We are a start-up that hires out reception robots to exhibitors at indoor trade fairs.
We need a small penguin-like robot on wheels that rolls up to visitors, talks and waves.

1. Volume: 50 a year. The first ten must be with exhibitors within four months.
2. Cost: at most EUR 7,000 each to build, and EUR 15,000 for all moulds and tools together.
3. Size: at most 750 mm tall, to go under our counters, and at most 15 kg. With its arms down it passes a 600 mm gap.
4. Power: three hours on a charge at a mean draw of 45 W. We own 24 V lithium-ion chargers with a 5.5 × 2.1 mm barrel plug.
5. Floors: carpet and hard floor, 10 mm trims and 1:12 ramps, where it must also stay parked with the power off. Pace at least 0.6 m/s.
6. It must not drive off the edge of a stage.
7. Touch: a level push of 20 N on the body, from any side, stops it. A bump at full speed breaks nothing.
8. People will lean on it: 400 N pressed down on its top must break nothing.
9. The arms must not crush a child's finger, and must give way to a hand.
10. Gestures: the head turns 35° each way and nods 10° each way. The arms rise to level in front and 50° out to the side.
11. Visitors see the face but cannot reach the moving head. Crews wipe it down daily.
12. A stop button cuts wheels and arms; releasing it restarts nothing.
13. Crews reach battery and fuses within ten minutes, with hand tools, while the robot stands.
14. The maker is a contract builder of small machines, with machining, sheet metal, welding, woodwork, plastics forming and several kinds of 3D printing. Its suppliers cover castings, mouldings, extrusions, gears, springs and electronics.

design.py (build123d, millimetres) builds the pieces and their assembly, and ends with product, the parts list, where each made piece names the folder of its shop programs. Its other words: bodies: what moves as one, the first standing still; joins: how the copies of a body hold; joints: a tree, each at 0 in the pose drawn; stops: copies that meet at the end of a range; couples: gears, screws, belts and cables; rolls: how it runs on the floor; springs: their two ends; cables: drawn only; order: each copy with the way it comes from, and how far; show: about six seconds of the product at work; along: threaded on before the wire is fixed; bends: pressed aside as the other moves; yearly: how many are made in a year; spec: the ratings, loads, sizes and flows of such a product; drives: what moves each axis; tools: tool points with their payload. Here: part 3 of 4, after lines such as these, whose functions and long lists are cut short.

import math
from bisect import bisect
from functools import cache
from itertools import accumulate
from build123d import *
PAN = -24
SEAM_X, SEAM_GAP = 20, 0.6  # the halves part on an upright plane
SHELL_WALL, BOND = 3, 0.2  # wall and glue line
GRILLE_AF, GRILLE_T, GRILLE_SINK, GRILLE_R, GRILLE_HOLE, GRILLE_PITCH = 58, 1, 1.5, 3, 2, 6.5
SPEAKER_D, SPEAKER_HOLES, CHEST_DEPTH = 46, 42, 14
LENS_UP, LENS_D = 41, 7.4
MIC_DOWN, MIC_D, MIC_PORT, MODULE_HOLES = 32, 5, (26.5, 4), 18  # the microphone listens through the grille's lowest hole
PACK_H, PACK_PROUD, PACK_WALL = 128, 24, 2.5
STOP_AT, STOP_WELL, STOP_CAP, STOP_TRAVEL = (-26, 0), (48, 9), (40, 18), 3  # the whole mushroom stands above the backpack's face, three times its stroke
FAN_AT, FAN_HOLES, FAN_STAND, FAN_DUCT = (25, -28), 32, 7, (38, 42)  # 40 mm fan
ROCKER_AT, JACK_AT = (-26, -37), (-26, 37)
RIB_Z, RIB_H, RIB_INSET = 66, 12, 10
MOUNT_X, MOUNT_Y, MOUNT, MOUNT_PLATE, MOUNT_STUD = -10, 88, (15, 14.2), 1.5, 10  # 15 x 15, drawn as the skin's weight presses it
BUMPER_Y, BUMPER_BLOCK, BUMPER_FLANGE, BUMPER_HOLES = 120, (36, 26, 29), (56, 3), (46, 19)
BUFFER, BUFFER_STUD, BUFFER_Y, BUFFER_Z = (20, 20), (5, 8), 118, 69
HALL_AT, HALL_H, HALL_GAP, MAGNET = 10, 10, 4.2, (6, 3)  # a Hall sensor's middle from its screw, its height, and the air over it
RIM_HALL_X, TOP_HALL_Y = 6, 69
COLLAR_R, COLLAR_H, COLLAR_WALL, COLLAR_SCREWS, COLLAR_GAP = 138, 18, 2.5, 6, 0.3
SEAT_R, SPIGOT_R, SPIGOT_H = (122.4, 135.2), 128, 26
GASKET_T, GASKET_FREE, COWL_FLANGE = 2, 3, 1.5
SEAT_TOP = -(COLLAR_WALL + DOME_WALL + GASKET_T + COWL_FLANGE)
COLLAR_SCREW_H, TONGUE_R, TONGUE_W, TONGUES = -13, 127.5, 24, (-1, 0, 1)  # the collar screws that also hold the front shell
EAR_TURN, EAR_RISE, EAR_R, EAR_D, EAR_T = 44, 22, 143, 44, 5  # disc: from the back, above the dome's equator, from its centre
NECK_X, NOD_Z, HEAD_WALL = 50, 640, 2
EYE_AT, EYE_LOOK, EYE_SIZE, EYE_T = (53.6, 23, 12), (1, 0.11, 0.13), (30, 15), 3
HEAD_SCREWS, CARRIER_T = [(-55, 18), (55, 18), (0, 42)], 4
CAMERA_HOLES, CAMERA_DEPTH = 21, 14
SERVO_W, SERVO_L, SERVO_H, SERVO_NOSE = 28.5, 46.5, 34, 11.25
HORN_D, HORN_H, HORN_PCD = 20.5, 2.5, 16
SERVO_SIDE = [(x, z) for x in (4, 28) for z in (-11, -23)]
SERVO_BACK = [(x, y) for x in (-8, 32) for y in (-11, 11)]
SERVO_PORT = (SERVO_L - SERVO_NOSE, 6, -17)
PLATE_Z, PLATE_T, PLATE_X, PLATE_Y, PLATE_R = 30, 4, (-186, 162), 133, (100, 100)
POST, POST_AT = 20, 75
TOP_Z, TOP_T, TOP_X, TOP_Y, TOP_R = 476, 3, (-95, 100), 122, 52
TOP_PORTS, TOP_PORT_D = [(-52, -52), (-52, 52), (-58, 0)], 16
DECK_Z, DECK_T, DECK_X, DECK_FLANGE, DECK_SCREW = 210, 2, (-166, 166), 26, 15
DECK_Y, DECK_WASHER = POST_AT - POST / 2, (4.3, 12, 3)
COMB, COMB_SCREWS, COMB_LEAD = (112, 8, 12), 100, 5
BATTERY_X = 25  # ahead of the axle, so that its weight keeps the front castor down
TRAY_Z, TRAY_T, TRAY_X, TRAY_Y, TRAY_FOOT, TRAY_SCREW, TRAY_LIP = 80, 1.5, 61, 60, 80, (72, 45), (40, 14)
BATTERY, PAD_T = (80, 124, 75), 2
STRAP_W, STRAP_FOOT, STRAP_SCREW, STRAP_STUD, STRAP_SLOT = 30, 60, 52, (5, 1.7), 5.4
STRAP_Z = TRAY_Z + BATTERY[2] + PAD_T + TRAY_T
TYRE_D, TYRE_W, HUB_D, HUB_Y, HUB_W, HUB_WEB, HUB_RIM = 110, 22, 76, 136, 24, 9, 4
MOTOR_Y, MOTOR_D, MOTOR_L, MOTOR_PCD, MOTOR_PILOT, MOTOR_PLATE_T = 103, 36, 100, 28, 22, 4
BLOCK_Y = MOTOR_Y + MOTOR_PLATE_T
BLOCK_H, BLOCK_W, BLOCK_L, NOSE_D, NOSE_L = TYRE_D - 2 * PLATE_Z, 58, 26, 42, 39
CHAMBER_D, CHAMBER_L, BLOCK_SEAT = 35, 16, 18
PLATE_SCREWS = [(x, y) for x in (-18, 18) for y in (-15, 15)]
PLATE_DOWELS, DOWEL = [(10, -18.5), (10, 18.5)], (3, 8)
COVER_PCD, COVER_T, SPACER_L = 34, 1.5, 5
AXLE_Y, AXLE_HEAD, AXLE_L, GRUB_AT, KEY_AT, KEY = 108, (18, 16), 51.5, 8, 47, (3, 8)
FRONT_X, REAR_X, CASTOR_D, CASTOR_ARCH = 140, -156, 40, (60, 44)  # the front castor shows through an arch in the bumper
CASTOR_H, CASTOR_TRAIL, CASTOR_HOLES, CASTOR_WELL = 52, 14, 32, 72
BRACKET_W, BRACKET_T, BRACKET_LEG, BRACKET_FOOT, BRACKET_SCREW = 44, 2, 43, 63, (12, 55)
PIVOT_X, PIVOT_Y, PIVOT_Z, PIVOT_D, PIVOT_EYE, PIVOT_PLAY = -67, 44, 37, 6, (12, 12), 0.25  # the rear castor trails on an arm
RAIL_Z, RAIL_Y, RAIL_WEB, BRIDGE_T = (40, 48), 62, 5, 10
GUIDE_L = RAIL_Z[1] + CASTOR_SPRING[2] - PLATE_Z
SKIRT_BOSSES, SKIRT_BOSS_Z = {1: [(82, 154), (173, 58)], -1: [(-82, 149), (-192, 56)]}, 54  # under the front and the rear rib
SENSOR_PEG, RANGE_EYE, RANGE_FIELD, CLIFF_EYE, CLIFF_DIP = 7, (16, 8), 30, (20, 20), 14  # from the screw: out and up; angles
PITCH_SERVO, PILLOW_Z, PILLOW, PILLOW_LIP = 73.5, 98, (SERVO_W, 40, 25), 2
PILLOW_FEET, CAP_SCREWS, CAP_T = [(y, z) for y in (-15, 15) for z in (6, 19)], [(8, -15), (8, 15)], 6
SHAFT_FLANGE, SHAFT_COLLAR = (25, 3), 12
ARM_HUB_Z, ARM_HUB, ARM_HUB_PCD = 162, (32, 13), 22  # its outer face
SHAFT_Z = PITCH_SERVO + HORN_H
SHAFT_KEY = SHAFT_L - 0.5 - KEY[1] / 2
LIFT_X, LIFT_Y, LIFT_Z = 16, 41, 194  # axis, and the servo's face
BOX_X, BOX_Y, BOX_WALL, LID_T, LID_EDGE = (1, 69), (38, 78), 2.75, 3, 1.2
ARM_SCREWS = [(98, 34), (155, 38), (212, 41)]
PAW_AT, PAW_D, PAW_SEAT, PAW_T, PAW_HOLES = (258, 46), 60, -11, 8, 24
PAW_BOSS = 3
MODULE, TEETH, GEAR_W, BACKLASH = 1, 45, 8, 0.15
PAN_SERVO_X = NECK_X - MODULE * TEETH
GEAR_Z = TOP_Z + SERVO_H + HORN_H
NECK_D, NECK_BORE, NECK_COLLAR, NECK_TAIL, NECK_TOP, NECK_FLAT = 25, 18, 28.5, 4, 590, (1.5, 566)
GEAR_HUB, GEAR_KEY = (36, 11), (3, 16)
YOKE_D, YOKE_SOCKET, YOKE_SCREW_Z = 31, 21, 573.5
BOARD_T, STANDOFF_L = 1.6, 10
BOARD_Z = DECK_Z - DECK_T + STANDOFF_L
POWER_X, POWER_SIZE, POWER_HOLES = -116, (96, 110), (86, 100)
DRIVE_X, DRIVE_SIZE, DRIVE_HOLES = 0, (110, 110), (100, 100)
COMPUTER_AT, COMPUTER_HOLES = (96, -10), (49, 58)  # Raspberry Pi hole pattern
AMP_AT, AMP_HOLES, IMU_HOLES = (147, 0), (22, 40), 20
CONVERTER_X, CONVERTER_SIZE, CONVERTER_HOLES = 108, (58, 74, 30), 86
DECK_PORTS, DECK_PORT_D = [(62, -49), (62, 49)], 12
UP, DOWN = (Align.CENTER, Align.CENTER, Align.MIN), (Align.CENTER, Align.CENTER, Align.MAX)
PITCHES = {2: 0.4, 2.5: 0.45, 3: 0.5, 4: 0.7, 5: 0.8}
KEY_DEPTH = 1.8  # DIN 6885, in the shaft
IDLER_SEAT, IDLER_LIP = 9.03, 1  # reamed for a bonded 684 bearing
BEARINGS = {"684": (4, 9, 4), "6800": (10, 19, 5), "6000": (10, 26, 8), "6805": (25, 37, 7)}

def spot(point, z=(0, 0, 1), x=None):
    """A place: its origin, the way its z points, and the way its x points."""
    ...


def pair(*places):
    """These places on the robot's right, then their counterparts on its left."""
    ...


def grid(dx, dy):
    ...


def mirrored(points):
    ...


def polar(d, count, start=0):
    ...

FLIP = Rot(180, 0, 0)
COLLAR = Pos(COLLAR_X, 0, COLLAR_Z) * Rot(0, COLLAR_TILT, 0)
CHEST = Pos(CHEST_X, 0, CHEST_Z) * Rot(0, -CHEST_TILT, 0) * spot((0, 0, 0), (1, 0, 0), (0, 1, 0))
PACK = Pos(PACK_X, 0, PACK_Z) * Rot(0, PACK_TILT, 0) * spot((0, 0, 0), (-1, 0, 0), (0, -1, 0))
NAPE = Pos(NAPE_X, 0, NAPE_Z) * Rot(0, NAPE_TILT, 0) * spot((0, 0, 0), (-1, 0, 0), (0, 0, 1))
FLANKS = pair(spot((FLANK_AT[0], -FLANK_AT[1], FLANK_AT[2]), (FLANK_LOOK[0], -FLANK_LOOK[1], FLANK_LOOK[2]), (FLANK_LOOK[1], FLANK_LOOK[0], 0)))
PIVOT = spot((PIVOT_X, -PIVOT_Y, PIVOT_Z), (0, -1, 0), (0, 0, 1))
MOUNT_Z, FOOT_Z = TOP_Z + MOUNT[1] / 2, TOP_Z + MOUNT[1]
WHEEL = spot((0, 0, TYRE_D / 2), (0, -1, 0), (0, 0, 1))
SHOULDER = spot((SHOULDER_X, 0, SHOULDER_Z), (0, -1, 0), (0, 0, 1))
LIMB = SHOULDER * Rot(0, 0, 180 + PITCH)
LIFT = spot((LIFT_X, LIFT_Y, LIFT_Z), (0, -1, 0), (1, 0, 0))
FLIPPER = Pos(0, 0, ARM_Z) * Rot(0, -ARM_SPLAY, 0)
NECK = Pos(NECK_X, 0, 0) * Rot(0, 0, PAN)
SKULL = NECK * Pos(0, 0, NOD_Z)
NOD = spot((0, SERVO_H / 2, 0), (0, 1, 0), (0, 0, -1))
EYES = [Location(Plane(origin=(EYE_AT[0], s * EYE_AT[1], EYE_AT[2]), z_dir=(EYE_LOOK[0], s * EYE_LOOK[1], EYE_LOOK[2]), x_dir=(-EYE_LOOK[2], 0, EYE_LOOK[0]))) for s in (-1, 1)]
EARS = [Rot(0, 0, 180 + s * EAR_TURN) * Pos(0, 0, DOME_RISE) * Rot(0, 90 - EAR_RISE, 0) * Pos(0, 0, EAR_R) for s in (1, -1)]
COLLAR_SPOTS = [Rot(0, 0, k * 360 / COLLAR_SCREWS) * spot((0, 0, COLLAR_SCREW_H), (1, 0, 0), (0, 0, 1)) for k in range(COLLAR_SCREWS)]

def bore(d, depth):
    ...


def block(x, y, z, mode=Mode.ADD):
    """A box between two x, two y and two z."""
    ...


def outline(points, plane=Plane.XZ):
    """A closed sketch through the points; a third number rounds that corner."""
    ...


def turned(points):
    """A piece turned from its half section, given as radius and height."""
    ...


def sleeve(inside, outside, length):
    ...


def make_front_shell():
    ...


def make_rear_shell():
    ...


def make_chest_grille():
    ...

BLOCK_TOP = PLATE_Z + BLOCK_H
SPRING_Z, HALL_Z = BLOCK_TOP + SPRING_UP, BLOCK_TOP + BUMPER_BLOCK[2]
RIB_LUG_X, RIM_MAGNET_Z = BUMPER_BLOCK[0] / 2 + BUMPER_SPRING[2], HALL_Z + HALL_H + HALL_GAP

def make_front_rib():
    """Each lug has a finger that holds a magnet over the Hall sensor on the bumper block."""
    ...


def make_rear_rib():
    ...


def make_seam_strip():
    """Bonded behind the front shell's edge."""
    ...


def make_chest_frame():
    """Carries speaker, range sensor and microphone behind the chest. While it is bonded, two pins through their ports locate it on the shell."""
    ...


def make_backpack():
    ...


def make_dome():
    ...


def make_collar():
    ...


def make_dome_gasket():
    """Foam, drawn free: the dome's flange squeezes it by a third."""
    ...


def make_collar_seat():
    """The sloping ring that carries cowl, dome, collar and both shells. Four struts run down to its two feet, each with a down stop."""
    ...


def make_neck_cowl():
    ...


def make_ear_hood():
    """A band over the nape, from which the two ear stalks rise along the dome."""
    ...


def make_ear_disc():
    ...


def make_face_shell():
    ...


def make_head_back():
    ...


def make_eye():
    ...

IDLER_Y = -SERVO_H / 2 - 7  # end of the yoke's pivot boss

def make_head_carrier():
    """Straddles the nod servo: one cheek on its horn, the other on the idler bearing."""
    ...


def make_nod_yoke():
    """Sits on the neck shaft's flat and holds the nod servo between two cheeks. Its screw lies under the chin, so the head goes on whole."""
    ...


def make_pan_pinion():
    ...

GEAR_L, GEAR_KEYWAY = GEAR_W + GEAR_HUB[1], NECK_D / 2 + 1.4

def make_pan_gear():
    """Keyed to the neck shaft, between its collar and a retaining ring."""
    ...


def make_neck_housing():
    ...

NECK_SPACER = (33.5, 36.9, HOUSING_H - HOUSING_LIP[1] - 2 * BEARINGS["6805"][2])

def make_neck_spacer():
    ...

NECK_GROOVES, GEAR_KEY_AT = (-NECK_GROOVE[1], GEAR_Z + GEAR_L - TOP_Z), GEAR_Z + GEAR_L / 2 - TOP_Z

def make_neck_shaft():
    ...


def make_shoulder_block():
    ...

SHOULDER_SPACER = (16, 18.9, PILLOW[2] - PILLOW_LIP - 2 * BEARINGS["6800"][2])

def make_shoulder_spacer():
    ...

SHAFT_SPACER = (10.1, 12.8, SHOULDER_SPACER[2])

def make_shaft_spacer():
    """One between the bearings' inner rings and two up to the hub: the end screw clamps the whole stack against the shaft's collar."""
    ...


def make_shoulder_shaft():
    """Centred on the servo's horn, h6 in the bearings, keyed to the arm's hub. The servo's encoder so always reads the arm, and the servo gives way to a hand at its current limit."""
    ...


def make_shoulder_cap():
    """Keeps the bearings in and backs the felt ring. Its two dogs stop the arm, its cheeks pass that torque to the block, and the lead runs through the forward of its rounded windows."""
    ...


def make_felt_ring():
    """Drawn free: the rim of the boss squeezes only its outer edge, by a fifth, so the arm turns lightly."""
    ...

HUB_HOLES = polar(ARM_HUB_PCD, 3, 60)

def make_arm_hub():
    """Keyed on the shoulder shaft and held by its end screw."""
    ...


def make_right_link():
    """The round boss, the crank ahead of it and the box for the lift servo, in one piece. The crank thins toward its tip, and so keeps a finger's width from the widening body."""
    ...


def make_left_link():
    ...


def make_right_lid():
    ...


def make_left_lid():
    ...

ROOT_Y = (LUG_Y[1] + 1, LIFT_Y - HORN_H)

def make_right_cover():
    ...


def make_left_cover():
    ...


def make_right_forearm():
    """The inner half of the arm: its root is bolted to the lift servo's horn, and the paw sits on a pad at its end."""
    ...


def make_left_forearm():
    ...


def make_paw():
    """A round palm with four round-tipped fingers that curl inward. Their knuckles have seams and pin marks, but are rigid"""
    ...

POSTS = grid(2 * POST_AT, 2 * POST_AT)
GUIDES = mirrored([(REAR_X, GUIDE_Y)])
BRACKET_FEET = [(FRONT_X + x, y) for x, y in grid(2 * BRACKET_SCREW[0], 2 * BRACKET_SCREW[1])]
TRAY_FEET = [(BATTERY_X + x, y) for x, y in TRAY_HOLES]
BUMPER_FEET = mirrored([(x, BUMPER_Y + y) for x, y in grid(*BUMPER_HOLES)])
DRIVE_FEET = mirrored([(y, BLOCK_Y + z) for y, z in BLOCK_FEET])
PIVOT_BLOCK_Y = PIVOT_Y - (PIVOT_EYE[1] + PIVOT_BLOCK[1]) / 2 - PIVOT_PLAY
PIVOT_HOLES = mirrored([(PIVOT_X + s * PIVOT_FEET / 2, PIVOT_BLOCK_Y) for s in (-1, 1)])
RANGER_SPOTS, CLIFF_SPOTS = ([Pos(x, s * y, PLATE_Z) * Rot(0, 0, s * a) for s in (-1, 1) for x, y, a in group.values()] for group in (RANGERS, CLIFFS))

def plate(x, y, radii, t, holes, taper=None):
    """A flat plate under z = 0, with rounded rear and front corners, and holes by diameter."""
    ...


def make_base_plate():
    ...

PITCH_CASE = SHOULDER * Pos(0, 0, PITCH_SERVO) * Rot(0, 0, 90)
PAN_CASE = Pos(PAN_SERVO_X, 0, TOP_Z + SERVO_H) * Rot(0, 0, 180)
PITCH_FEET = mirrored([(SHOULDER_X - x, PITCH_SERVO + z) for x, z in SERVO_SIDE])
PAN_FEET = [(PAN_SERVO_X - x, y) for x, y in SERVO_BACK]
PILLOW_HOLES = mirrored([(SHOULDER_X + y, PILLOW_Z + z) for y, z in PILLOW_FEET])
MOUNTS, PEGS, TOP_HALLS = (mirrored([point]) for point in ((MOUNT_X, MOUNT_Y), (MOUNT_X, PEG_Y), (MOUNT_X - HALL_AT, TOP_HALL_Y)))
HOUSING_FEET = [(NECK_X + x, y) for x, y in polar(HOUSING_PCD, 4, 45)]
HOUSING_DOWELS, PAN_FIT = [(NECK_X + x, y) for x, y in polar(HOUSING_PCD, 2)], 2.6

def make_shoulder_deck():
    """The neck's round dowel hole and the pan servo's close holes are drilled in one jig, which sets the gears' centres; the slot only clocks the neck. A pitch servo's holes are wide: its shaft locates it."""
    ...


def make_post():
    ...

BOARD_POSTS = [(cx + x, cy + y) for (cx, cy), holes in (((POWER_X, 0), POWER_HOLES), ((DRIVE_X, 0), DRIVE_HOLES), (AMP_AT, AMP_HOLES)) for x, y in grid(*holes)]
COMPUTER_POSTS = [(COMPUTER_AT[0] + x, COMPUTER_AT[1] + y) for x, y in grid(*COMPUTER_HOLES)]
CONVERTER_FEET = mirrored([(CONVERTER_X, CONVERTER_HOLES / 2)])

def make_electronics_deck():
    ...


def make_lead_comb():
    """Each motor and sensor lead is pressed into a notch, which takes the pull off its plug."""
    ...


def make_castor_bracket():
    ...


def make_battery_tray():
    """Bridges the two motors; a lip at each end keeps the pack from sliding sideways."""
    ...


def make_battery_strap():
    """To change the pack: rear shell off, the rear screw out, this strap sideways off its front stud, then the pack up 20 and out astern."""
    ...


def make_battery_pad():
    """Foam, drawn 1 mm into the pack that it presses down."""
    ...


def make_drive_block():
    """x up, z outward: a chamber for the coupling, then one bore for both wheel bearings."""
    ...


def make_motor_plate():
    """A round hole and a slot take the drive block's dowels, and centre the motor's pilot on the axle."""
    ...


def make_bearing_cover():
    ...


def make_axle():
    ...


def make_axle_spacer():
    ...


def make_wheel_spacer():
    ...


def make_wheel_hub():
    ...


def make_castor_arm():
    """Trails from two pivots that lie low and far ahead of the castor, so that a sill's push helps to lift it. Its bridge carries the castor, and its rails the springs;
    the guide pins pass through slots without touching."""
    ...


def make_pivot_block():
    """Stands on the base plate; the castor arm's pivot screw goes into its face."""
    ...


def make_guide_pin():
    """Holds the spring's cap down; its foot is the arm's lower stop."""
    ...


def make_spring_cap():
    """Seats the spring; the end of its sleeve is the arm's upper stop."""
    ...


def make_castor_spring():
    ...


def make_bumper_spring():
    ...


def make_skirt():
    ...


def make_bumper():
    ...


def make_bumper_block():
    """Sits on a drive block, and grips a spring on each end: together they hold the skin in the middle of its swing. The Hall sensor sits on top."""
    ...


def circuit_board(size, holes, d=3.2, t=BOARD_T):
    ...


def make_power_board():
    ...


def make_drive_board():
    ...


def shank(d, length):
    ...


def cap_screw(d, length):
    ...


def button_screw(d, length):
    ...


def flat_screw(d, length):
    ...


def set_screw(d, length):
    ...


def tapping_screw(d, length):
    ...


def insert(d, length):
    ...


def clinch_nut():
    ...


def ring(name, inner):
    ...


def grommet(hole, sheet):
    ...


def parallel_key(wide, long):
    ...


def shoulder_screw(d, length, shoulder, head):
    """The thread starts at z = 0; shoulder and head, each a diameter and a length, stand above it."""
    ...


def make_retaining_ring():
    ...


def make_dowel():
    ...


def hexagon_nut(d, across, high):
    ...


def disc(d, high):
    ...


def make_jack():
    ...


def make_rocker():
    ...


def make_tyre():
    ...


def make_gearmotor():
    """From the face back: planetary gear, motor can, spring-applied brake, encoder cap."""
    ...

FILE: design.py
def make_gearmotor_shaft():
    with BuildPart() as shaft:
        revolve(outline([(0, -6), (3.99, -6), (3.99, 17.5), (3.5, 18), (0, 18)]), Axis.Z)
        block((3, 5), (-5, 5), (6, 18), Mode.SUBTRACT)
    return shaft.part


def make_servo():
    """z = 0 is the case's front face; the case runs along +x from the output."""
    with BuildPart() as case:
        block((-SERVO_NOSE, SERVO_L - SERVO_NOSE), (-SERVO_W / 2, SERVO_W / 2), (-SERVO_H, 0))
        chamfer(case.edges().filter_by(Axis.Z), 1.5)
        bore(8.1, 6.2)
        with Locations([spot((x, s * SERVO_W / 2, z), (0, s, 0)) for x, z in SERVO_SIDE for s in (-1, 1)], [Pos(x, y, -SERVO_H) * FLIP for x, y in SERVO_BACK]):
            bore(2.5, 4.5)
        for s in (-1, 1):  # two bus sockets
            block((SERVO_PORT[0] - 1, SERVO_PORT[0]), (s * (SERVO_PORT[1] - 2), s * (SERVO_PORT[1] + 2)), (SERVO_PORT[2] - 5, SERVO_PORT[2] + 5), Mode.SUBTRACT)
    return case.part


def make_horn():
    with BuildPart() as horn:
        revolve(outline([(0, -6), (4, -6), (4, 0.2), (HORN_D / 2, 0.2), (HORN_D / 2, HORN_H), (0, HORN_H)]), Axis.Z)
        with Locations([(x, y, HORN_H) for x, y in polar(HORN_PCD, 4, 45)]):
            bore(2, HORN_H)
    return horn.part


def make_castor_plate():
    with BuildPart() as top:
        add(plate((-22, 22), 22, (4, 4), 2, [(4.5, grid(CASTOR_HOLES, CASTOR_HOLES))]))
        Cylinder(13, 7, align=DOWN)
        with Locations((0, 0, -2)):
            bore(8.1, 5)
    return top.part


CASTOR_AXLE = (-CASTOR_TRAIL, 0, CASTOR_D / 2 - CASTOR_H)


def make_castor_fork():
    x, _, z = CASTOR_AXLE
    with BuildPart() as fork:
        revolve(outline([(0, -10), (13, -10), (13, -7.05), (4, -7.05), (4, -2.05), (0, -2.05)]), Axis.Z)
        for y in (-10.5, 8.5):
            extrude(outline([(-8, -9), (x - 6, z - 6, 4), (x + 5, z - 6, 4), (7, -9)], Plane.XZ.offset(y)), 2, dir=(0, -1, 0))
        with Locations(spot(CASTOR_AXLE, (0, 1, 0))):
            Cylinder(2.5, 24)
    return fork.part


def make_castor_wheel():
    return turned([(2.55, -8.3), (CASTOR_D / 2, -8.3, 5), (CASTOR_D / 2, 8.3, 5), (2.55, 8.3)])


def make_battery():
    with BuildPart() as pack:
        Box(*BATTERY, align=UP)
        fillet(pack.edges(), 4)
    return pack.part


def make_converter():
    x, y, high = CONVERTER_SIZE
    with BuildPart() as brick:
        add(plate((-x / 2, x / 2), CONVERTER_HOLES / 2 + 6, (4, 4), 3, [(4.5, mirrored([(0, CONVERTER_HOLES / 2)]))]))
        Box(x, y, high, align=DOWN)
        with Locations([(0, 8 * k, -high) for k in range(-2, 3)]):
            Box(x, 4, 6, align=UP, mode=Mode.SUBTRACT)
    return brick.part


def make_computer():
    with BuildPart() as computer:
        add(plate((-28, 28), 42.5, (3, 3), BOARD_T, [(2.7, [(x, y - 10) for x, y in grid(*COMPUTER_HOLES)])]).moved(Pos(0, 10, BOARD_T)))
        for x in (-18, 0, 17):  # network and USB sockets
            block((x - 7, x + 7), (36, 54), (BOARD_T, 16))
        block((-27, -22), (-25, 25), (BOARD_T, 10))
        block((16, 27), (18, 24), (BOARD_T, 7))
        for k in range(5):  # heat sink
            block((-12, 8), (-12 + 4 * k, -10 + 4 * k), (4, 12))
        block((-12, 8), (-12, 6), (BOARD_T, 4))
    return computer.part


def make_amplifier():
    with BuildPart() as amplifier:
        add(circuit_board((30, 48), grid(*AMP_HOLES)))
        block((-5, 5), (-4, 4), (BOARD_T, 4))
        for y in (-12, 12):
            block((-10, 10), (y - 3.5, y + 3.5), (BOARD_T, 10))
    return amplifier.part


def make_imu():
    with BuildPart() as imu:
        add(circuit_board((28, 20), [(-IMU_HOLES / 2, 0), (IMU_HOLES / 2, 0)]))
        block((-2, 2), (-4, 0), (BOARD_T, 2.6))
        block((-5, 5), (5, 10), (BOARD_T, 6))
    return imu.part


def sensor(case):
    """A housed sensor on a foot with one screw and a peg."""
    with BuildPart() as housed:
        block((-4, 6), (-5, 5), (0, 2))
        block(*case)
        Cylinder(1.7, 6, mode=Mode.SUBTRACT)
        with Locations((SENSOR_PEG, 0)):
            Cylinder(1.4, 3, align=DOWN)
    return housed.part


def make_range_sensor():
    return sensor(((4, RANGE_EYE[0]), (-9, 9), (0, RANGE_EYE[1] + 6)))


def make_floor_sensor():
    """Its face dips, so that it looks at the floor well ahead."""
    with BuildPart() as housed:
        add(sensor(((4, CLIFF_EYE[0] + 2), (-5, 5), (0, CLIFF_EYE[1] + 4))))
        with Locations(Pos(CLIFF_EYE[0], 0, CLIFF_EYE[1]) * Rot(0, CLIFF_DIP, 0)):
            block((0, 10), (-6, 6), (-20, 10), Mode.SUBTRACT)
    return housed.part


def make_bumper_sensor():
    return sensor(((4, 2 * HALL_AT - 4), (-6, 6), (0, HALL_H)))


def studded(d, high, stud, length):
    """A disc with a threaded stud under it."""
    return turned([*shank(stud, length), (stud / 2, 0), (d / 2, 0), (d / 2, high), (0, high)])


def chest_module(d, long):
    """A small board with a socket behind, and a barrel that reaches into its port."""
    with BuildPart() as module:
        add(plate((-13, 13), 4.5, (2, 2), 1.2, [(2.4, [(-MODULE_HOLES / 2, 0), (MODULE_HOLES / 2, 0)])]))
        Cylinder(d / 2, long, align=UP)
        block((-4, 4), (-3, 3), (-4, -1.2))
    return module.part


def make_speaker():
    with BuildPart() as speaker:
        add(plate((-26, 26), 26, (5, 5), 2, [(3.3, grid(SPEAKER_HOLES, SPEAKER_HOLES))]))
        revolve(outline([(0, -1), (23, -1), (23, -4), (14, -13), (15, -13), (15, -23), (0, -23)]), Axis.Z)
        Cone(6, 21, 7, align=DOWN, mode=Mode.SUBTRACT)
    return speaker.part


def make_camera():
    with BuildPart() as camera:
        add(plate((-13, 13), 13, (2, 2), 1.2, [(2.4, grid(CAMERA_HOLES, CAMERA_HOLES))]))
        Box(9, 9, 4, align=UP)
        Cylinder(4, 10.5, align=UP)
        block((-4, 4), (-3, 3), (-4, -1.2))
    return camera.part


def make_fan():
    with BuildPart() as fan:
        add(plate((-20, 20), 20, (3, 3), 10, [(3.3, grid(FAN_HOLES, FAN_HOLES)), (37, [(0, 0)])]))
        Cylinder(10, 10, align=DOWN)
        with PolarLocations(14, 4):
            with Locations((0, 0, -10)):
                Box(10, 2.5, 1.5, align=UP)
        with PolarLocations(13.5, 7):
            with Locations(Pos(0, 0, -4) * Rot(40, 0, 0)):
                Box(8, 8, 0.8)
    return fan.part


def make_stop_button():
    return turned([(0, -30), (7.2, -30), (7.2, -12), (8, -12), (8, 0), (11, 0), (11, 3), (5.05, 3), (5.05, -2 - STOP_TRAVEL), (0, -2 - STOP_TRAVEL)])


def make_stop_cap():
    return turned([(0, -2), (5, -2), (5, 9), (STOP_CAP[0] / 2, 9), (STOP_CAP[0] / 2, STOP_CAP[1] - 1, 6), (0, STOP_CAP[1])])


# ================================================================ where the copies stand; of a pair the right one comes first
def on(points, z, turn=Location()):
    return [Pos(x, y, z) * turn for x, y in points]


def along(frame, *heights, turn=Location()):
    return pair(*[frame * Pos(0, 0, z) * turn for z in heights])


def horn_screws(horn, through):
    return [horn * Pos(x, y, HORN_H + through) for x, y in polar(HORN_PCD, 4, 45)]


UNDER, TOP_UNDER, DECK_UNDER, BOARD_TOP = PLATE_Z - PLATE_T, TOP_Z - TOP_T, DECK_Z - DECK_T, BOARD_Z + BOARD_T
WHEEL_BEARINGS = [BLOCK_Y + BLOCK_SEAT + k * (BEARINGS["6000"][2] + SPACER_L) for k in (0, 1)]
SHOULDER_BEARINGS = [PILLOW_Z + PILLOW_LIP, PILLOW_Z + PILLOW[2] - BEARINGS["6800"][2]]
NECK_BEARINGS = on([(NECK_X, 0)], TOP_Z) + on([(NECK_X, 0)], TOP_Z + BEARINGS["6805"][2] + NECK_SPACER[2])
CASTORS = on([(FRONT_X, 0), (REAR_X, 0)], CASTOR_H)
PITCH_HORN, PAN_HORN, LIFT_CASE, NOD_CASE = LIMB * Pos(0, 0, PITCH_SERVO), Pos(PAN_SERVO_X, 0, TOP_Z + SERVO_H) * Rot(0, 0, -PAN), LIMB * LIFT, SKULL * NOD
LIFT_PIVOT, NOD_PIVOT = LIMB * spot((LIFT_X, ROOT_Y[0], LIFT_Z), (0, -1, 0), (1, 0, 0)), SKULL * spot((0, IDLER_Y, 0), (0, -1, 0), (1, 0, 0))
PAW = LIMB * FLIPPER * Pos(*PAW_AT, PAW_SEAT)
SPEAKER, STOP = CHEST * Pos(0, 0, -CHEST_DEPTH), PACK * Pos(*STOP_AT, PACK_PROUD - STOP_WELL[1])
FAN, CAMERA = PACK * Pos(*FAN_AT, PACK_PROUD - PACK_WALL - FAN_STAND), SKULL * EYES[1] * Pos(0, 0, -CAMERA_DEPTH)
HUB_FACE, RIM_HALLS = ARM_HUB_Z - ARM_HUB[1], mirrored([(RIM_HALL_X - HALL_AT, BUMPER_Y)])
BUFFERS = [place for s in (1, -1) for place in pair(spot((s * RIB_LUG_X, -BUFFER_Y, BUFFER_Z), (-s, 0, 0)))]
STRAP_FEET, IMU_POSTS = ([(BATTERY_X + s * x, 0) for s in (-1, 1)] for x in (STRAP_SCREW, IMU_HOLES / 2))
IMU_Z = STRAP_Z - TRAY_T + STANDOFF_L
CASTOR_SCREWS = [[(c + x, y) for x, y in grid(CASTOR_HOLES, CASTOR_HOLES)] for c in (FRONT_X, REAR_X)]
CROSS = lambda y, way, x=POST_AT: pair(*[spot((s * x, -y, DECK_Z - DECK_SCREW), (0, -way, 0)) for s in (-1, 1)])
HOME = [Location()]

AT = {
    "Base plate": [Pos(0, 0, PLATE_Z)],
    "Drive block": along(WHEEL, BLOCK_Y),
    "Drive block screw": on(DRIVE_FEET, UNDER, FLIP),
    "Motor plate": along(WHEEL, BLOCK_Y),
    "Motor plate screw": pair(*[WHEEL * p for p in on(PLATE_SCREWS, MOTOR_Y, FLIP)]),
    "Plate dowel": pair(*[WHEEL * p for p in on(PLATE_DOWELS, MOTOR_Y)]),
    "Gearmotor": along(WHEEL, MOTOR_Y),
    "Gearmotor shaft": along(WHEEL, MOTOR_Y),
    "Motor screw": pair(*[WHEEL * p for p in on(polar(MOTOR_PCD, 4), BLOCK_Y)]),
    "Axle": along(WHEEL, AXLE_Y),
    "Axle set screw": pair(WHEEL * spot((8, 0, AXLE_Y + GRUB_AT), (1, 0, 0))),
    "Wheel bearing outer": along(WHEEL, *WHEEL_BEARINGS),
    "Wheel bearing inner": along(WHEEL, *WHEEL_BEARINGS),
    "Wheel spacer": along(WHEEL, WHEEL_BEARINGS[1] - SPACER_L),
    "Axle spacer": along(WHEEL, WHEEL_BEARINGS[1] - SPACER_L, BLOCK_Y + NOSE_L),
    "Bearing cover": along(WHEEL, BLOCK_Y + NOSE_L),
    "Cover screw": pair(*[WHEEL * p for p in on(polar(COVER_PCD, 3), BLOCK_Y + NOSE_L + COVER_T)]),
    "Wheel key": pair(WHEEL * spot((3.2, 0, AXLE_Y + KEY_AT), (1, 0, 0), (0, 0, 1))),
    "Wheel hub": along(WHEEL, HUB_Y),
    "Tyre": along(WHEEL, HUB_Y + HUB_W - TYRE_W),
    "Wheel washer": along(WHEEL, HUB_Y + HUB_W),
    "Wheel screw": along(WHEEL, HUB_Y + HUB_W + 1),
    "Castor plate": CASTORS,
    "Castor fork": CASTORS,
    "Castor wheel": [c * spot(CASTOR_AXLE, (0, 1, 0)) for c in CASTORS],
    "Front castor screw": on(CASTOR_SCREWS[0], CASTOR_H - 2, FLIP),
    "Rear castor screw": on(CASTOR_SCREWS[1], CASTOR_H - 2, FLIP),
    "Castor bracket": on([(FRONT_X, 0)], PLATE_Z),
    "Castor nut": on(CASTOR_SCREWS[0], CASTOR_H + BRACKET_T),
    "Bracket screw": on(BRACKET_FEET, PLATE_Z + BRACKET_T),
    "Castor arm": HOME,
    "Castor insert": on(CASTOR_SCREWS[1], CASTOR_H, FLIP),
    "Pivot block": [Pos(PIVOT_X, s * PIVOT_BLOCK_Y, PLATE_Z) * Rot(0, 0, 90 + 90 * s) for s in (-1, 1)],
    "Pivot block screw": on(PIVOT_HOLES, UNDER, FLIP),
    "Castor pivot": along(PIVOT, -PIVOT_EYE[1] / 2 - PIVOT_PLAY),
    "Guide pin": on(GUIDES, PLATE_Z),
    "Guide screw": on(GUIDES, UNDER, FLIP),
    "Castor spring": on(GUIDES, RAIL_Z[1]),
    "Spring cap": on(GUIDES, PLATE_Z + GUIDE_L + 3, FLIP),
    "Spring cap screw": on(GUIDES, PLATE_Z + GUIDE_L + 3),
    "Range sensor": RANGER_SPOTS,
    "Floor sensor": CLIFF_SPOTS,
    "Sensor screw": [p * Pos(0, 0, 2) for p in RANGER_SPOTS + CLIFF_SPOTS],
    "Skirt": HOME,
    "Skirt screw": on(mirrored(SKIRT_BOSSES[1]) + mirrored(SKIRT_BOSSES[-1]), RIB_Z + RIB_H / 2),
    "Bumper": HOME,
    "Bumper block": on(mirrored([(0, BUMPER_Y)]), BLOCK_TOP),
    "Bumper block screw": on(BUMPER_FEET, BLOCK_TOP + BUMPER_FLANGE[1]),
    "Bumper sensor": on(RIM_HALLS, HALL_Z) + on(TOP_HALLS, TOP_Z),
    "Rim sensor screw": on(RIM_HALLS, HALL_Z + 2),
    "Top sensor screw": on(TOP_HALLS, TOP_Z + 2),
    "Bumper magnet": on(mirrored([(RIM_HALL_X, BUMPER_Y)]), RIM_MAGNET_Z) + on(mirrored([(MOUNT_X, TOP_HALL_Y)]), FOOT_Z),
    "Bumper spring": [place for s in (1, -1) for place in pair(spot((s * BUMPER_BLOCK[0] / 2, -BUMPER_Y, SPRING_Z), (s, 0, 0)))],
    "Buffer": BUFFERS,
    "Rib insert": BUFFERS,
    "Battery tray": [Pos(BATTERY_X, 0, PLATE_Z)],
    "Tray nut": on(STRAP_FEET, TRAY_Z - TRAY_T, FLIP),
    "Tray screw": on(TRAY_FEET, PLATE_Z + TRAY_T),
    "Battery": [Pos(BATTERY_X, 0, TRAY_Z)],
    "Battery strap": [Pos(BATTERY_X, 0, TRAY_Z)],
    "Battery pad": [Pos(BATTERY_X, 0, STRAP_Z - TRAY_T)],
    "Strap screw": on(STRAP_FEET[:1], TRAY_Z + TRAY_T),
    "Strap stud": on(STRAP_FEET[1:], TRAY_Z),
    "Inertial standoff": on(IMU_POSTS, STRAP_Z - TRAY_T),
    "Inertial sensor": [Pos(BATTERY_X, 0, IMU_Z)],
    "Inertial screw": on(IMU_POSTS, IMU_Z + BOARD_T),
    "Post": on(POSTS, PLATE_Z),
    "Post foot screw": on(POSTS, UNDER, FLIP),
    "Post head screw": on(POSTS, TOP_Z),
    "Electronics deck": [Pos(0, 0, DECK_Z)],
    "Deck nut": CROSS(DECK_Y - DECK_T, -1),
    "Deck washer": CROSS(DECK_Y + POST, 1),
    "Deck screw": CROSS(DECK_Y + POST + DECK_WASHER[2], 1),
    "Deck grommet": on(DECK_PORTS, DECK_Z),
    "Lead comb": [Pos(0, s * DECK_Y, DECK_Z - DECK_SCREW) * turn for s, turn in ((-1, FLIP), (1, Location()))],
    "Comb nut": CROSS(DECK_Y - DECK_T, -1, COMB_SCREWS / 2),
    "Comb screw": CROSS(DECK_Y + COMB[1], 1, COMB_SCREWS / 2),
    "Converter nut": on(CONVERTER_FEET, DECK_Z),
    "Servo converter": [Pos(CONVERTER_X, 0, DECK_UNDER)],
    "Converter screw": on(CONVERTER_FEET, DECK_UNDER - 3, FLIP),
    "Board standoff": on(BOARD_POSTS, DECK_UNDER),
    "Board screw": on(BOARD_POSTS, BOARD_TOP),
    "Computer standoff": on(COMPUTER_POSTS, DECK_UNDER),
    "Computer screw": on(COMPUTER_POSTS, BOARD_TOP),
    "Power board": [Pos(POWER_X, 0, BOARD_Z)],
    "Drive board": [Pos(DRIVE_X, 0, BOARD_Z)],
    "Computer": [Pos(*COMPUTER_AT, BOARD_Z)],
    "Amplifier": [Pos(*AMP_AT, BOARD_Z)],
    "Shoulder deck": [Pos(0, 0, TOP_Z)],
    "Shoulder grommet": on(TOP_PORTS, TOP_Z),
    "Mount foot": on(MOUNTS, TOP_Z),
    "Mount rubber": on(MOUNTS, TOP_Z + MOUNT_PLATE),
    "Mount head": on(MOUNTS, FOOT_Z, FLIP),
    "Mount insert": on(MOUNTS, FOOT_Z, FLIP),
    "Mount nut": on(MOUNTS, TOP_UNDER, FLIP),
    "Shoulder block": along(SHOULDER, PILLOW_Z),
    "Shoulder block screw": on(PILLOW_HOLES, TOP_UNDER, FLIP),
    "Shoulder bearing outer": along(SHOULDER, *SHOULDER_BEARINGS),
    "Shoulder bearing inner": along(SHOULDER, *SHOULDER_BEARINGS),
    "Shoulder spacer": along(SHOULDER, SHOULDER_BEARINGS[1] - SHOULDER_SPACER[2]),
    "Shoulder cap": along(SHOULDER, PILLOW_Z + PILLOW[2]),
    "Shoulder cap screw": pair(*[SHOULDER * p for p in on(CAP_SCREWS, PILLOW_Z + PILLOW[2] + CAP_T)]),
    "Felt ring": along(SHOULDER, PILLOW_Z + PILLOW[2] + CAP_T),
    "Pitch servo": pair(PITCH_CASE),
    "Pitch horn": pair(PITCH_HORN),
    "Pitch servo screw": on(PITCH_FEET, TOP_UNDER, FLIP),
    "Shoulder shaft": along(LIMB, SHAFT_Z),
    "Shaft spacer": along(LIMB, SHOULDER_BEARINGS[1] - SHAFT_SPACER[2], HUB_FACE - 2 * SHAFT_SPACER[2], HUB_FACE - SHAFT_SPACER[2]),
    "Arm key": pair(LIMB * spot((3.2, 0, SHAFT_Z + SHAFT_KEY), (1, 0, 0), (0, 0, 1))),
    "Shaft screw": pair(*horn_screws(PITCH_HORN, SHAFT_FLANGE[1])),
    "Arm hub": along(LIMB, HUB_FACE),
    "Arm washer": along(LIMB, ARM_HUB_Z),
    "Arm end screw": along(LIMB, ARM_HUB_Z + DECK_WASHER[2]),

    "Hub insert": pair(*[LIMB * p for p in on(HUB_HOLES, ARM_HUB_Z, FLIP)]),
    "Hub screw": pair(*[LIMB * p for p in on(HUB_HOLES, HUB_FACE, FLIP)]),
    **{f"{side} {name}": [place] for name in ("shoulder link", "servo lid", "forearm", "arm cover") for side, place in zip(("Right", "Left"), pair(LIMB))},
    "Lift servo": pair(LIFT_CASE),
    "Lift horn": pair(LIFT_CASE),
    "Lift servo screw": pair(*[LIFT_CASE * spot((x, -SERVO_W / 2 - 3, z), (0, -1, 0)) for x, z in SERVO_SIDE]),
    "Lid screw": pair(*[LIFT_CASE * spot((x, SERVO_W / 2 + LID_T - 1.4, z), (0, 1, 0)) for x, z in SERVO_SIDE[::2]]),
    "Root screw": pair(*horn_screws(LIFT_CASE, 4)),
    "Lift bearing outer": along(LIFT_PIVOT, 1 + IDLER_LIP),
    "Lift bearing inner": along(LIFT_PIVOT, 1 + IDLER_LIP),
    "Lift insert": pair(LIFT_PIVOT),
    "Lift pivot": pair(LIFT_PIVOT),
    "Paw": pair(PAW),
    "Paw screw": pair(*[PAW * p for p in on(mirrored([(0, PAW_HOLES / 2)]), PAW_BOSS)]),
    "Arm screw": pair(*[LIMB * FLIPPER * p for p in on(ARM_SCREWS, -4, FLIP)]),
    "Neck housing": on([(NECK_X, 0)], TOP_Z),
    "Housing screw": on(HOUSING_FEET, TOP_UNDER, FLIP),
    "Housing dowel": on(HOUSING_DOWELS, TOP_UNDER),
    "Neck bearing outer": NECK_BEARINGS,
    "Neck bearing inner": NECK_BEARINGS,
    "Neck spacer": on([(NECK_X, 0)], TOP_Z + BEARINGS["6805"][2]),
    "Neck shaft": [NECK * Pos(0, 0, TOP_Z)],
    "Pan gear": [NECK * Pos(0, 0, GEAR_Z)],
    "Gear key": [NECK * spot((NECK_D / 2 - KEY_DEPTH, 0, TOP_Z + GEAR_KEY_AT), (1, 0, 0), (0, 0, 1))],
    "Neck ring": [NECK * Pos(0, 0, TOP_Z) * FLIP, NECK * Pos(0, 0, GEAR_Z + GEAR_L)],
    "Pan servo": [PAN_CASE],
    "Pan horn": [PAN_HORN],
    "Pan servo screw": on(PAN_FEET, TOP_UNDER, FLIP),
    "Pan pinion": [PAN_HORN * Pos(0, 0, HORN_H)],
    "Pinion screw": horn_screws(PAN_HORN, GEAR_W),
    "Nod yoke": [SKULL],
    "Yoke screw": [NECK * spot((YOKE_D / 2 - 0.5, 0, YOKE_SCREW_Z), (1, 0, 0))],
    "Nod servo": [NOD_CASE],
    "Nod horn": [NOD_CASE],
    "Nod servo screw": [NOD_CASE * spot((x, s * (SERVO_W / 2 + 3), z), (0, s, 0)) for s in (-1, 1) for x, z in SERVO_SIDE],
    "Nod insert": [NOD_PIVOT],
    "Nod pivot": [NOD_PIVOT],
    "Nod bearing outer": [NOD_PIVOT * Pos(0, 0, 1 + IDLER_LIP)],
    "Nod bearing inner": [NOD_PIVOT * Pos(0, 0, 1 + IDLER_LIP)],
    "Head carrier": [SKULL],
    "Carrier screw": horn_screws(NOD_CASE, 3),
    "Face": [SKULL],
    "Head back": [SKULL],
    "Head screw": [SKULL * spot((-CARRIER_T / 2 - 3, y, z), (-1, 0, 0)) for y, z in HEAD_SCREWS],
    "Eye": [SKULL * eye * Pos(0, 0, -EYE_T) for eye in EYES],
    "Camera": [CAMERA],
    "Camera screw": [CAMERA * p for p in on(grid(CAMERA_HOLES, CAMERA_HOLES), -1.2, FLIP)],
    **{name: HOME for name in ("Front shell", "Rear shell", "Front rib", "Rear rib", "Chest frame")},
    "Seam strip": [Pos(SEAM_X, 0, 0) * Rot(0, 0, a) for a in (180, 0)],
    "Flank insert": [p * Pos(0, 0, -SHELL_WALL - 0.5) for p in FLANKS],
    "Flank screw": FLANKS,
    "Chest grille": [CHEST * Pos(0, 0, -GRILLE_SINK)],
    "Speaker": [SPEAKER],
    "Speaker screw": [SPEAKER * p for p in on(grid(SPEAKER_HOLES, SPEAKER_HOLES), -2, FLIP)],
    "Microphone": [SPEAKER * Pos(0, -MIC_DOWN)],
    "Chest sensor": [SPEAKER * Pos(0, LENS_UP)],
    "Microphone screw": [SPEAKER * Pos(s * MODULE_HOLES / 2, -MIC_DOWN, -1.2) * FLIP for s in (-1, 1)],
    "Chest sensor screw": [SPEAKER * Pos(s * MODULE_HOLES / 2, LENS_UP, -1.2) * FLIP for s in (-1, 1)],
    "Backpack": [PACK],
    "Stop button": [STOP],
    "Stop cap": [STOP],
    "Stop nut": [STOP * Pos(0, 0, -PACK_WALL) * FLIP],
    "Main switch": [PACK * Pos(*ROCKER_AT, PACK_PROUD)],
    "Charge socket": [PACK * Pos(*JACK_AT, PACK_PROUD)],
    "Socket nut": [PACK * Pos(*JACK_AT, PACK_PROUD - PACK_WALL) * FLIP],
    "Fan": [FAN],
    "Fan screw": [FAN * p for p in on(grid(FAN_HOLES, FAN_HOLES), -10, FLIP)],
    **{name: [COLLAR] for name in ("Collar seat", "Neck cowl", "Dome", "Collar", "Ear hood")},
    "Seat insert": [COLLAR * p * Pos(0, 0, TONGUE_R - 0.2 if k in TONGUES else SEAT_R[1]) for k in range(TONGUES[0], TONGUES[0] + COLLAR_SCREWS) for p in [COLLAR_SPOTS[k]]],
    "Nape insert": [NAPE * Pos(0, 0, -SHELL_WALL - 0.3)],
    "Nape screw": [NAPE],
    "Dome gasket": [COLLAR * Pos(0, 0, SEAT_TOP + COWL_FLANGE)],
    "Collar screw": [COLLAR * p * Pos(0, 0, COLLAR_R) for p in COLLAR_SPOTS],
    "Ear disc": [COLLAR * ear * Pos(0, 0, -EAR_T / 2) for ear in EARS],
}


def placed(name, piece):
    return [place * piece for place in AT[name]]


if __name__ == "__main__":
    servo, horn, pivot = make_servo(), make_horn(), shoulder_screw(3, 5, (4, 6), (7, 2.5))
    mount_plate = studded(MOUNT[0], MOUNT_PLATE, 4, MOUNT_STUD)
    assembly = Compound(children=[
        *placed("Base plate", make_base_plate()),  # Base plate
        *placed("Drive block", make_drive_block()),  # Drive block
        *placed("Drive block screw", cap_screw(5, 14)),  # Drive block screw
        *placed("Motor plate", make_motor_plate()),  # Motor plate
        *placed("Motor plate screw", cap_screw(4, 12)),  # Motor plate screw
        *placed("Plate dowel", make_dowel()),  # Plate dowel
        *placed("Gearmotor", make_gearmotor()),  # Gearmotor
        *placed("Gearmotor shaft", make_gearmotor_shaft()),  # Gearmotor shaft
        *placed("Motor screw", cap_screw(3, 10)),  # Motor screw
        *placed("Axle", make_axle()),  # Axle
        *placed("Axle set screw", set_screw(4, 5)),  # Axle set screw
        *placed("Wheel bearing outer", ring("6000", inner=False)),  # Wheel bearing outer
        *placed("Wheel bearing inner", ring("6000", inner=True)),  # Wheel bearing inner
        *placed("Wheel spacer", make_wheel_spacer()),  # Wheel spacer
        *placed("Axle spacer", make_axle_spacer()),  # Axle spacer
        *placed("Bearing cover", make_bearing_cover()),  # Bearing cover
        *placed("Cover screw", button_screw(3, 6)),  # Cover screw
        *placed("Wheel key", parallel_key(*KEY)),  # Wheel key
        *placed("Wheel hub", make_wheel_hub()),  # Wheel hub
        *placed("Tyre", make_tyre()),  # Tyre
        *placed("Wheel washer", sleeve(4.3, 16, 1)),  # Wheel washer
        *placed("Wheel screw", button_screw(4, 10)),  # Wheel screw
        *placed("Castor plate", make_castor_plate()),  # Castor plate
        *placed("Castor fork", make_castor_fork()),  # Castor fork
        *placed("Castor wheel", make_castor_wheel()),  # Castor wheel
        *placed("Front castor screw", button_screw(4, 6)),  # Front castor screw
        *placed("Rear castor screw", button_screw(4, 10)),  # Rear castor screw
        *placed("Castor bracket", make_castor_bracket()),  # Castor bracket
        *placed("Castor nut", clinch_nut()),  # Castor nut
        *placed("Bracket screw", button_screw(4, 6)),  # Bracket screw
        *placed("Castor arm", make_castor_arm()),  # Castor arm
        *placed("Castor insert", insert(4, 8)),  # Castor insert
        *placed("Pivot block", make_pivot_block()),  # Pivot block
        *placed("Pivot block screw", cap_screw(4, 10)),  # Pivot block screw
        *placed("Castor pivot", shoulder_screw(5, 9, (PIVOT_D, PIVOT_EYE[1] + 2 * PIVOT_PLAY), (10, 4.5))),  # Castor pivot
        *placed("Guide pin", make_guide_pin()),  # Guide pin
        *placed("Guide screw", cap_screw(4, 12)),  # Guide screw
        *placed("Castor spring", make_castor_spring()),  # Castor spring
        *placed("Spring cap", make_spring_cap()),  # Spring cap
        *placed("Spring cap screw", button_screw(4, 10)),  # Spring cap screw
        *placed("Range sensor", make_range_sensor()),  # Range sensor
        *placed("Floor sensor", make_floor_sensor()),  # Floor sensor
        *placed("Sensor screw", button_screw(3, 6)),  # Sensor screw
        *placed("Skirt", make_skirt()),  # Skirt
        *placed("Skirt screw", tapping_screw(2.9, 16)),  # Skirt screw
        *placed("Bumper", make_bumper()),  # Bumper
        *placed("Bumper block", make_bumper_block()),  # Bumper block
        *placed("Bumper block screw", cap_screw(3, 10)),  # Bumper block screw
        *placed("Bumper sensor", make_bumper_sensor()),  # Bumper sensor
        *placed("Rim sensor screw", tapping_screw(2.9, 9.5)),  # Rim sensor screw
        *placed("Top sensor screw", button_screw(3, 6)),  # Top sensor screw
        *placed("Bumper magnet", disc(*MAGNET)),  # Bumper magnet
        *placed("Bumper spring", make_bumper_spring()),  # Bumper spring
        *placed("Buffer", studded(*BUFFER, *BUFFER_STUD)),  # Buffer
        *placed("Battery tray", make_battery_tray()),  # Battery tray
        *placed("Tray nut", clinch_nut()),  # Tray nut
        *placed("Tray screw", button_screw(4, 6)),  # Tray screw
        *placed("Battery", make_battery()),  # Battery
        *placed("Battery strap", make_battery_strap()),  # Battery strap
        *placed("Battery pad", make_battery_pad()),  # Battery pad
        *placed("Strap screw", button_screw(4, 6)),  # Strap screw
        *placed("Strap stud", shoulder_screw(4, 5, STRAP_STUD, (9, 3))),  # Strap stud
        *placed("Inertial standoff", sleeve(3, 4.2, STANDOFF_L)),  # Inertial standoff
        *placed("Inertial sensor", make_imu()),  # Inertial sensor
        *placed("Inertial screw", button_screw(3, 6)),  # Inertial screw
        *placed("Post", make_post()),  # Post
        *placed("Post foot screw", cap_screw(5, 16)),  # Post foot screw
        *placed("Post head screw", cap_screw(5, 16)),  # Post head screw
        *placed("Electronics deck", make_electronics_deck()),  # Electronics deck
        *placed("Deck nut", clinch_nut()),  # Deck nut
        *placed("Deck washer", sleeve(*DECK_WASHER)),  # Deck washer
        *placed("Deck screw", cap_screw(4, 30)),  # Deck screw
        *placed("Deck grommet", grommet(DECK_PORT_D, DECK_T)),  # Deck grommet
        *placed("Lead comb", make_lead_comb()),  # Lead comb
        *placed("Comb nut", clinch_nut()),  # Comb nut
        *placed("Comb screw", button_screw(4, 12)),  # Comb screw
        *placed("Converter nut", clinch_nut()),  # Converter nut
        *placed("Servo converter", make_converter()),  # Servo converter
        *placed("Converter screw", button_screw(4, 8)),  # Converter screw
        *placed("Board standoff", sleeve(3, 4.2, STANDOFF_L)),  # Board standoff
        *placed("Board screw", button_screw(3, 6)),  # Board screw
        *placed("Computer standoff", sleeve(2.5, 4.2, STANDOFF_L)),  # Computer standoff
        *placed("Computer screw", button_screw(2.5, 6)),  # Computer screw
        *placed("Power board", make_power_board()),  # Power board
        *placed("Drive board", make_drive_board()),  # Drive board
        *placed("Computer", make_computer()),  # Computer
        *placed("Amplifier", make_amplifier()),  # Amplifier
        *placed("Shoulder deck", make_shoulder_deck()),  # Shoulder deck
        *placed("Shoulder grommet", grommet(TOP_PORT_D, TOP_T)),  # Shoulder grommet
        *placed("Mount foot", mount_plate),  # Mount foot
        *placed("Mount rubber", disc(MOUNT[0], MOUNT[1] - 2 * MOUNT_PLATE)),  # Mount rubber
        *placed("Mount head", mount_plate),  # Mount head
        *placed("Mount insert", insert(4, 8)),  # Mount insert
        *placed("Mount nut", hexagon_nut(4, 7, 5)),  # Mount nut
        *placed("Shoulder block", make_shoulder_block()),  # Shoulder block
        *placed("Shoulder block screw", cap_screw(4, 10)),  # Shoulder block screw
        *placed("Shoulder bearing outer", ring("6800", inner=False)),  # Shoulder bearing outer
        *placed("Shoulder bearing inner", ring("6800", inner=True)),  # Shoulder bearing inner
        *placed("Shoulder spacer", make_shoulder_spacer()),  # Shoulder spacer
        *placed("Shoulder cap", make_shoulder_cap()),  # Shoulder cap
        *placed("Shoulder cap screw", cap_screw(3, 12)),  # Shoulder cap screw
        *placed("Felt ring", make_felt_ring()),  # Felt ring
        *placed("Pitch servo", servo),  # Pitch servo
        *placed("Pitch horn", horn),  # Pitch horn
        *placed("Pitch servo screw", button_screw(2.5, 6)),  # Pitch servo screw
        *placed("Shoulder shaft", make_shoulder_shaft()),  # Shoulder shaft
        *placed("Shaft screw", cap_screw(2, 5)),  # Shaft screw
        *placed("Shaft spacer", make_shaft_spacer()),  # Shaft spacer
        *placed("Arm key", parallel_key(*KEY)),  # Arm key
        *placed("Arm hub", make_arm_hub()),  # Arm hub
        *placed("Arm washer", sleeve(*DECK_WASHER)),  # Arm washer
        *placed("Arm end screw", cap_screw(4, 12)),  # Arm end screw
        *placed("Hub insert", insert(3, 6)),  # Hub insert
        *placed("Hub screw", cap_screw(3, 20)),  # Hub screw
        *placed("Right shoulder link", make_right_link()),  # Right shoulder link
        *placed("Left shoulder link", make_left_link()),  # Left shoulder link
        *placed("Right servo lid", make_right_lid()),  # Right servo lid
        *placed("Left servo lid", make_left_lid()),  # Left servo lid
        *placed("Right forearm", make_right_forearm()),  # Right forearm
        *placed("Left forearm", make_left_forearm()),  # Left forearm
        *placed("Right arm cover", make_right_cover()),  # Right arm cover
        *placed("Left arm cover", make_left_cover()),  # Left arm cover
        *placed("Lift servo", servo),  # Lift servo
        *placed("Lift horn", horn),  # Lift horn
        *placed("Lift servo screw", button_screw(2.5, 6)),  # Lift servo screw
        *placed("Lid screw", button_screw(2.5, 5)),  # Lid screw
        *placed("Root screw", cap_screw(2, 6)),  # Root screw
        *placed("Lift bearing outer", ring("684", inner=False)),  # Lift bearing outer
        *placed("Lift bearing inner", ring("684", inner=True)),  # Lift bearing inner
        *placed("Lift insert", insert(3, 6)),  # Lift insert
        *placed("Lift pivot", pivot),  # Lift pivot
        *placed("Paw", make_paw()),  # Paw
        *placed("Paw screw", tapping_screw(2.9, 9.5)),  # Paw screw
        *placed("Arm screw", tapping_screw(2.9, 13)),  # Arm screw
        *placed("Neck housing", make_neck_housing()),  # Neck housing
        *placed("Housing screw", cap_screw(4, 10)),  # Housing screw
        *placed("Housing dowel", make_dowel()),  # Housing dowel
        *placed("Neck bearing outer", ring("6805", inner=False)),  # Neck bearing outer
        *placed("Neck bearing inner", ring("6805", inner=True)),  # Neck bearing inner
        *placed("Neck spacer", make_neck_spacer()),  # Neck spacer
        *placed("Neck shaft", make_neck_shaft()),  # Neck shaft
        *placed("Pan gear", make_pan_gear()),  # Pan gear
        *placed("Gear key", parallel_key(*GEAR_KEY)),  # Gear key
        *placed("Neck ring", make_retaining_ring()),  # Neck ring
        *placed("Pan servo", servo),  # Pan servo
        *placed("Pan horn", horn),  # Pan horn
        *placed("Pan servo screw", button_screw(2.5, 6)),  # Pan servo screw
        *placed("Pan pinion", make_pan_pinion()),  # Pan pinion
        *placed("Pinion screw", cap_screw(2, 10)),  # Pinion screw
        *placed("Nod yoke", make_nod_yoke()),  # Nod yoke
        *placed("Yoke screw", button_screw(3, 6)),  # Yoke screw
        *placed("Nod servo", servo),  # Nod servo
        *placed("Nod horn", horn),  # Nod horn
        *placed("Nod servo screw", button_screw(2.5, 6)),  # Nod servo screw
        *placed("Nod insert", insert(3, 6)),  # Nod insert
        *placed("Nod pivot", pivot),  # Nod pivot
        *placed("Nod bearing outer", ring("684", inner=False)),  # Nod bearing outer
        *placed("Nod bearing inner", ring("684", inner=True)),  # Nod bearing inner
        *placed("Head carrier", make_head_carrier()),  # Head carrier
        *placed("Carrier screw", cap_screw(2, 5)),  # Carrier screw
        *placed("Face", make_face_shell()),  # Face
        *placed("Head back", make_head_back()),  # Head back
        *placed("Head screw", tapping_screw(2.9, 16)),  # Head screw
        *placed("Eye", make_eye()),  # Eye
        *placed("Camera", make_camera()),  # Camera
        *placed("Camera screw", tapping_screw(2.2, 6.5)),  # Camera screw
        *placed("Front shell", make_front_shell()),  # Front shell
        *placed("Rear shell", make_rear_shell()),  # Rear shell
        *placed("Front rib", make_front_rib()),  # Front rib
        *placed("Rear rib", make_rear_rib()),  # Rear rib
        *placed("Chest frame", make_chest_frame()),  # Chest frame
        *placed("Seam strip", make_seam_strip()),  # Seam strip
        *placed("Rib insert", insert(*BUFFER_STUD)),  # Rib insert
        *placed("Flank insert", insert(3, 6)),  # Flank insert
        *placed("Flank screw", flat_screw(3, 10)),  # Flank screw
        *placed("Chest grille", make_chest_grille()),  # Chest grille
        *placed("Speaker", make_speaker()),  # Speaker
        *placed("Speaker screw", tapping_screw(2.9, 9.5)),  # Speaker screw
        *placed("Microphone", chest_module(MIC_D - 1, 9)),  # Microphone
        *placed("Microphone screw", tapping_screw(2.2, 6.5)),  # Microphone screw
        *placed("Chest sensor", chest_module(LENS_D - 0.4, CHEST_DEPTH - 1)),  # Chest sensor
        *placed("Chest sensor screw", tapping_screw(2.2, 6.5)),  # Chest sensor screw
        *placed("Backpack", make_backpack()),  # Backpack
        *placed("Stop button", make_stop_button()),  # Stop button
        *placed("Stop cap", make_stop_cap()),  # Stop cap
        *placed("Stop nut", sleeve(16, 21, 4)),  # Stop nut
        *placed("Main switch", make_rocker()),  # Main switch
        *placed("Charge socket", make_jack()),  # Charge socket
        *placed("Socket nut", hexagon_nut(8, 13, 4)),  # Socket nut
        *placed("Fan", make_fan()),  # Fan
        *placed("Fan screw", tapping_screw(2.9, 16)),  # Fan screw
        *placed("Collar seat", make_collar_seat()),  # Collar seat
        *placed("Neck cowl", make_neck_cowl()),  # Neck cowl
        *placed("Dome", make_dome()),  # Dome
        *placed("Collar", make_collar()),  # Collar
        *placed("Ear hood", make_ear_hood()),  # Ear hood
        *placed("Seat insert", insert(3, 4)),  # Seat insert
        *placed("Nape insert", insert(3, 6)),  # Nape insert
        *placed("Nape screw", flat_screw(3, 10)),  # Nape screw
        *placed("Dome gasket", make_dome_gasket()),  # Dome gasket
        *placed("Collar screw", flat_screw(3, 16)),  # Collar screw
        *placed("Ear disc", make_ear_disc()),  # Ear disc
    ])


# ================================================================ product
SIDES = ("right", "left")
ZUP, ZDOWN, AHEAD, ASTERN = (0, 0, 1), (0, 0, -1), (1, 0, 0), (-1, 0, 0)


def numbers(v):
    return [round(c, 4) for c in v]


def where(place):
    return numbers(place.position)


def heading(place, local=ZUP):
    return numbers((place * Pos(*local)).position - place.position)


def copies(*names, part=None):
    """All copies of these pieces; part 0 takes the first half of each (the right side), 1 the second."""
    return [f"{name}-{k + 1}" for name in names for k in range(len(AT[name])) if part is None or 2 * k // len(AT[name]) == part]


def place_of(copy):
    name, _, k = copy.rpartition("-")
    return AT[name][int(k) - 1]


def put(names, way=ZUP, travel=60):
    return [{"put": names, "from": numbers(way), "travel": travel}]


def fit(*names, part=None, local=ZUP, travel=40):
    """A step for each piece and direction: every copy comes in along its own axis."""
    steps = []
    for name in names:
        ways = {}
        for copy in copies(name, part=part):
            ways.setdefault(tuple(heading(place_of(copy), local)), []).append(copy)
        steps += [step for way, group in ways.items() for step in put(group, way, travel)]
    return steps


def aside(group, first, steps, way, travel=80):
    return [{"group": group, "steps": [{"put": first}, *steps]}, *put([f"@{group}"], way, travel)]


def bearing(name, k):
    return [f"{name} bearing {ring}-{k}" for ring in ("outer", "inner")]


def made(material, finish, *names):
    return {name: {"folder": name.lower().replace(" ", "_"), "material": material, "finish": finish} for name in names}


def bought(what, *names, **more):
    return {name: {"bought": what, **more} for name in names}


def thread(d, start, end, male=False, pitch=None):
    return {"male": male, "d": d, "pitch": pitch or PITCHES[d], "from": list(start), "to": list(end)}


SERVO_THREADS = [*(thread(2.5, (x, s * SERVO_W / 2, z), (x, s * (SERVO_W / 2 - 4.5), z)) for x, z in SERVO_SIDE for s in (-1, 1)),
                 *(thread(2.5, (x, y, -SERVO_H), (x, y, 4.5 - SERVO_H)) for x, y in SERVO_BACK)]
HORN_THREADS = [thread(2, (x, y, HORN_H), (x, y, 0.2)) for x, y in polar(HORN_PCD, 4, 45)]
ARM_SERVO = "bus servo XM430-W350, 12 V, 353:1 steel spur gears, 4.1 N m stall at 2.3 A, 12-bit absolute encoder"
NECK_SERVO = "bus servo XL430-W250, 12 V, 258:1 spur gears, 1.5 N m stall at 1.4 A, 12-bit absolute encoder"
GEARMOTOR = "geared DC motor 36 mm, 24 V 25 W, 30:1, 115 rpm, with a two-channel magnetic encoder and a spring-applied brake, 24 V 2.5 W, 0.05 N m at the rotor"
CASTOR, STOP_BUTTON = "swivel castor 40 mm, polyurethane wheel, 25 kg", "latching stop button 16 mm with a 40 mm mushroom, normally closed, 24 V 3 A"
SKIN_MOUNT = "rubber mount 15 x 15, two studs M4 x 10, 45 Shore A, 25 N/mm along and 5.5 N/mm across"
WHITE, BLACK, ALUMINIUM = "#f4f4f2 paint", "#141416 paint", "aluminium"

PIECES = {
    **made("ABS", "#f4f4f2 plastic", "Front shell", "Rear shell"),
    **made("PC", "clear", "Dome"),
    **made("PA12", WHITE, "Backpack", "Neck cowl", "Ear hood", "Face", "Head back", "Paw",
           *(f"{side} {name}" for side in ("Right", "Left") for name in ("shoulder link", "servo lid", "forearm", "arm cover"))),
    **made("PA12", BLACK, "Collar", "Ear disc", "Skirt", "Bumper"),
    **made("PA12", "#e6e6e0 plastic", "Front rib", "Rear rib", "Seam strip", "Chest frame", "Collar seat", "Shoulder cap"),
    **made("PA12", "#303032 plastic", "Nod yoke", "Head carrier", "Bumper block", "Lead comb", "Castor arm"),
    **made("acrylic", "#0c0c0e plastic", "Eye"),  # smoked acrylic: it looks black, and the camera sees through it
    **made("steel DC01", "#d2d2d2 paint", "Chest grille"),
    **made("steel DC01", "zinc steel", "Castor bracket", "Battery tray", "Battery strap"),
    **made("aluminium 5052-H32", ALUMINIUM, "Electronics deck", "Bearing cover"),
    **made("aluminium 6061-T6", ALUMINIUM, "Base plate", "Shoulder deck", "Motor plate", "Drive block", "Wheel hub", "Wheel spacer", "Shoulder block", "Shoulder spacer",
           "Arm hub", "Neck housing", "Neck spacer", "Neck shaft", "Spring cap", "Pivot block"),
    **made("aluminium 6063-T6", ALUMINIUM, "Post"),
    **made("stainless steel 303", "stainless steel", "Axle", "Axle spacer", "Shoulder shaft", "Shaft spacer", "Guide pin"),
    **made("acetal (POM)", "white plastic", "Pan gear", "Pan pinion"),
    **made("stainless steel 304", "stainless steel", "Castor spring", "Bumper spring"),
    **made("felt", "white felt", "Felt ring"),
    **made("foam", "black foam", "Battery pad", "Dome gasket"),
    **made("FR4", "green plastic", "Power board", "Drive board"),
    # The cables end on the faces of bought units and of the boards; their plug housings aren't drawn
    **bought("CLINCH M4", "Castor nut", "Tray nut", "Deck nut", "Comb nut", "Converter nut"),
    **bought("INSERT M3x4", "Seat insert"),
    **bought("INSERT M3x6", "Hub insert", "Lift insert", "Nod insert", "Nape insert", "Flank insert"),
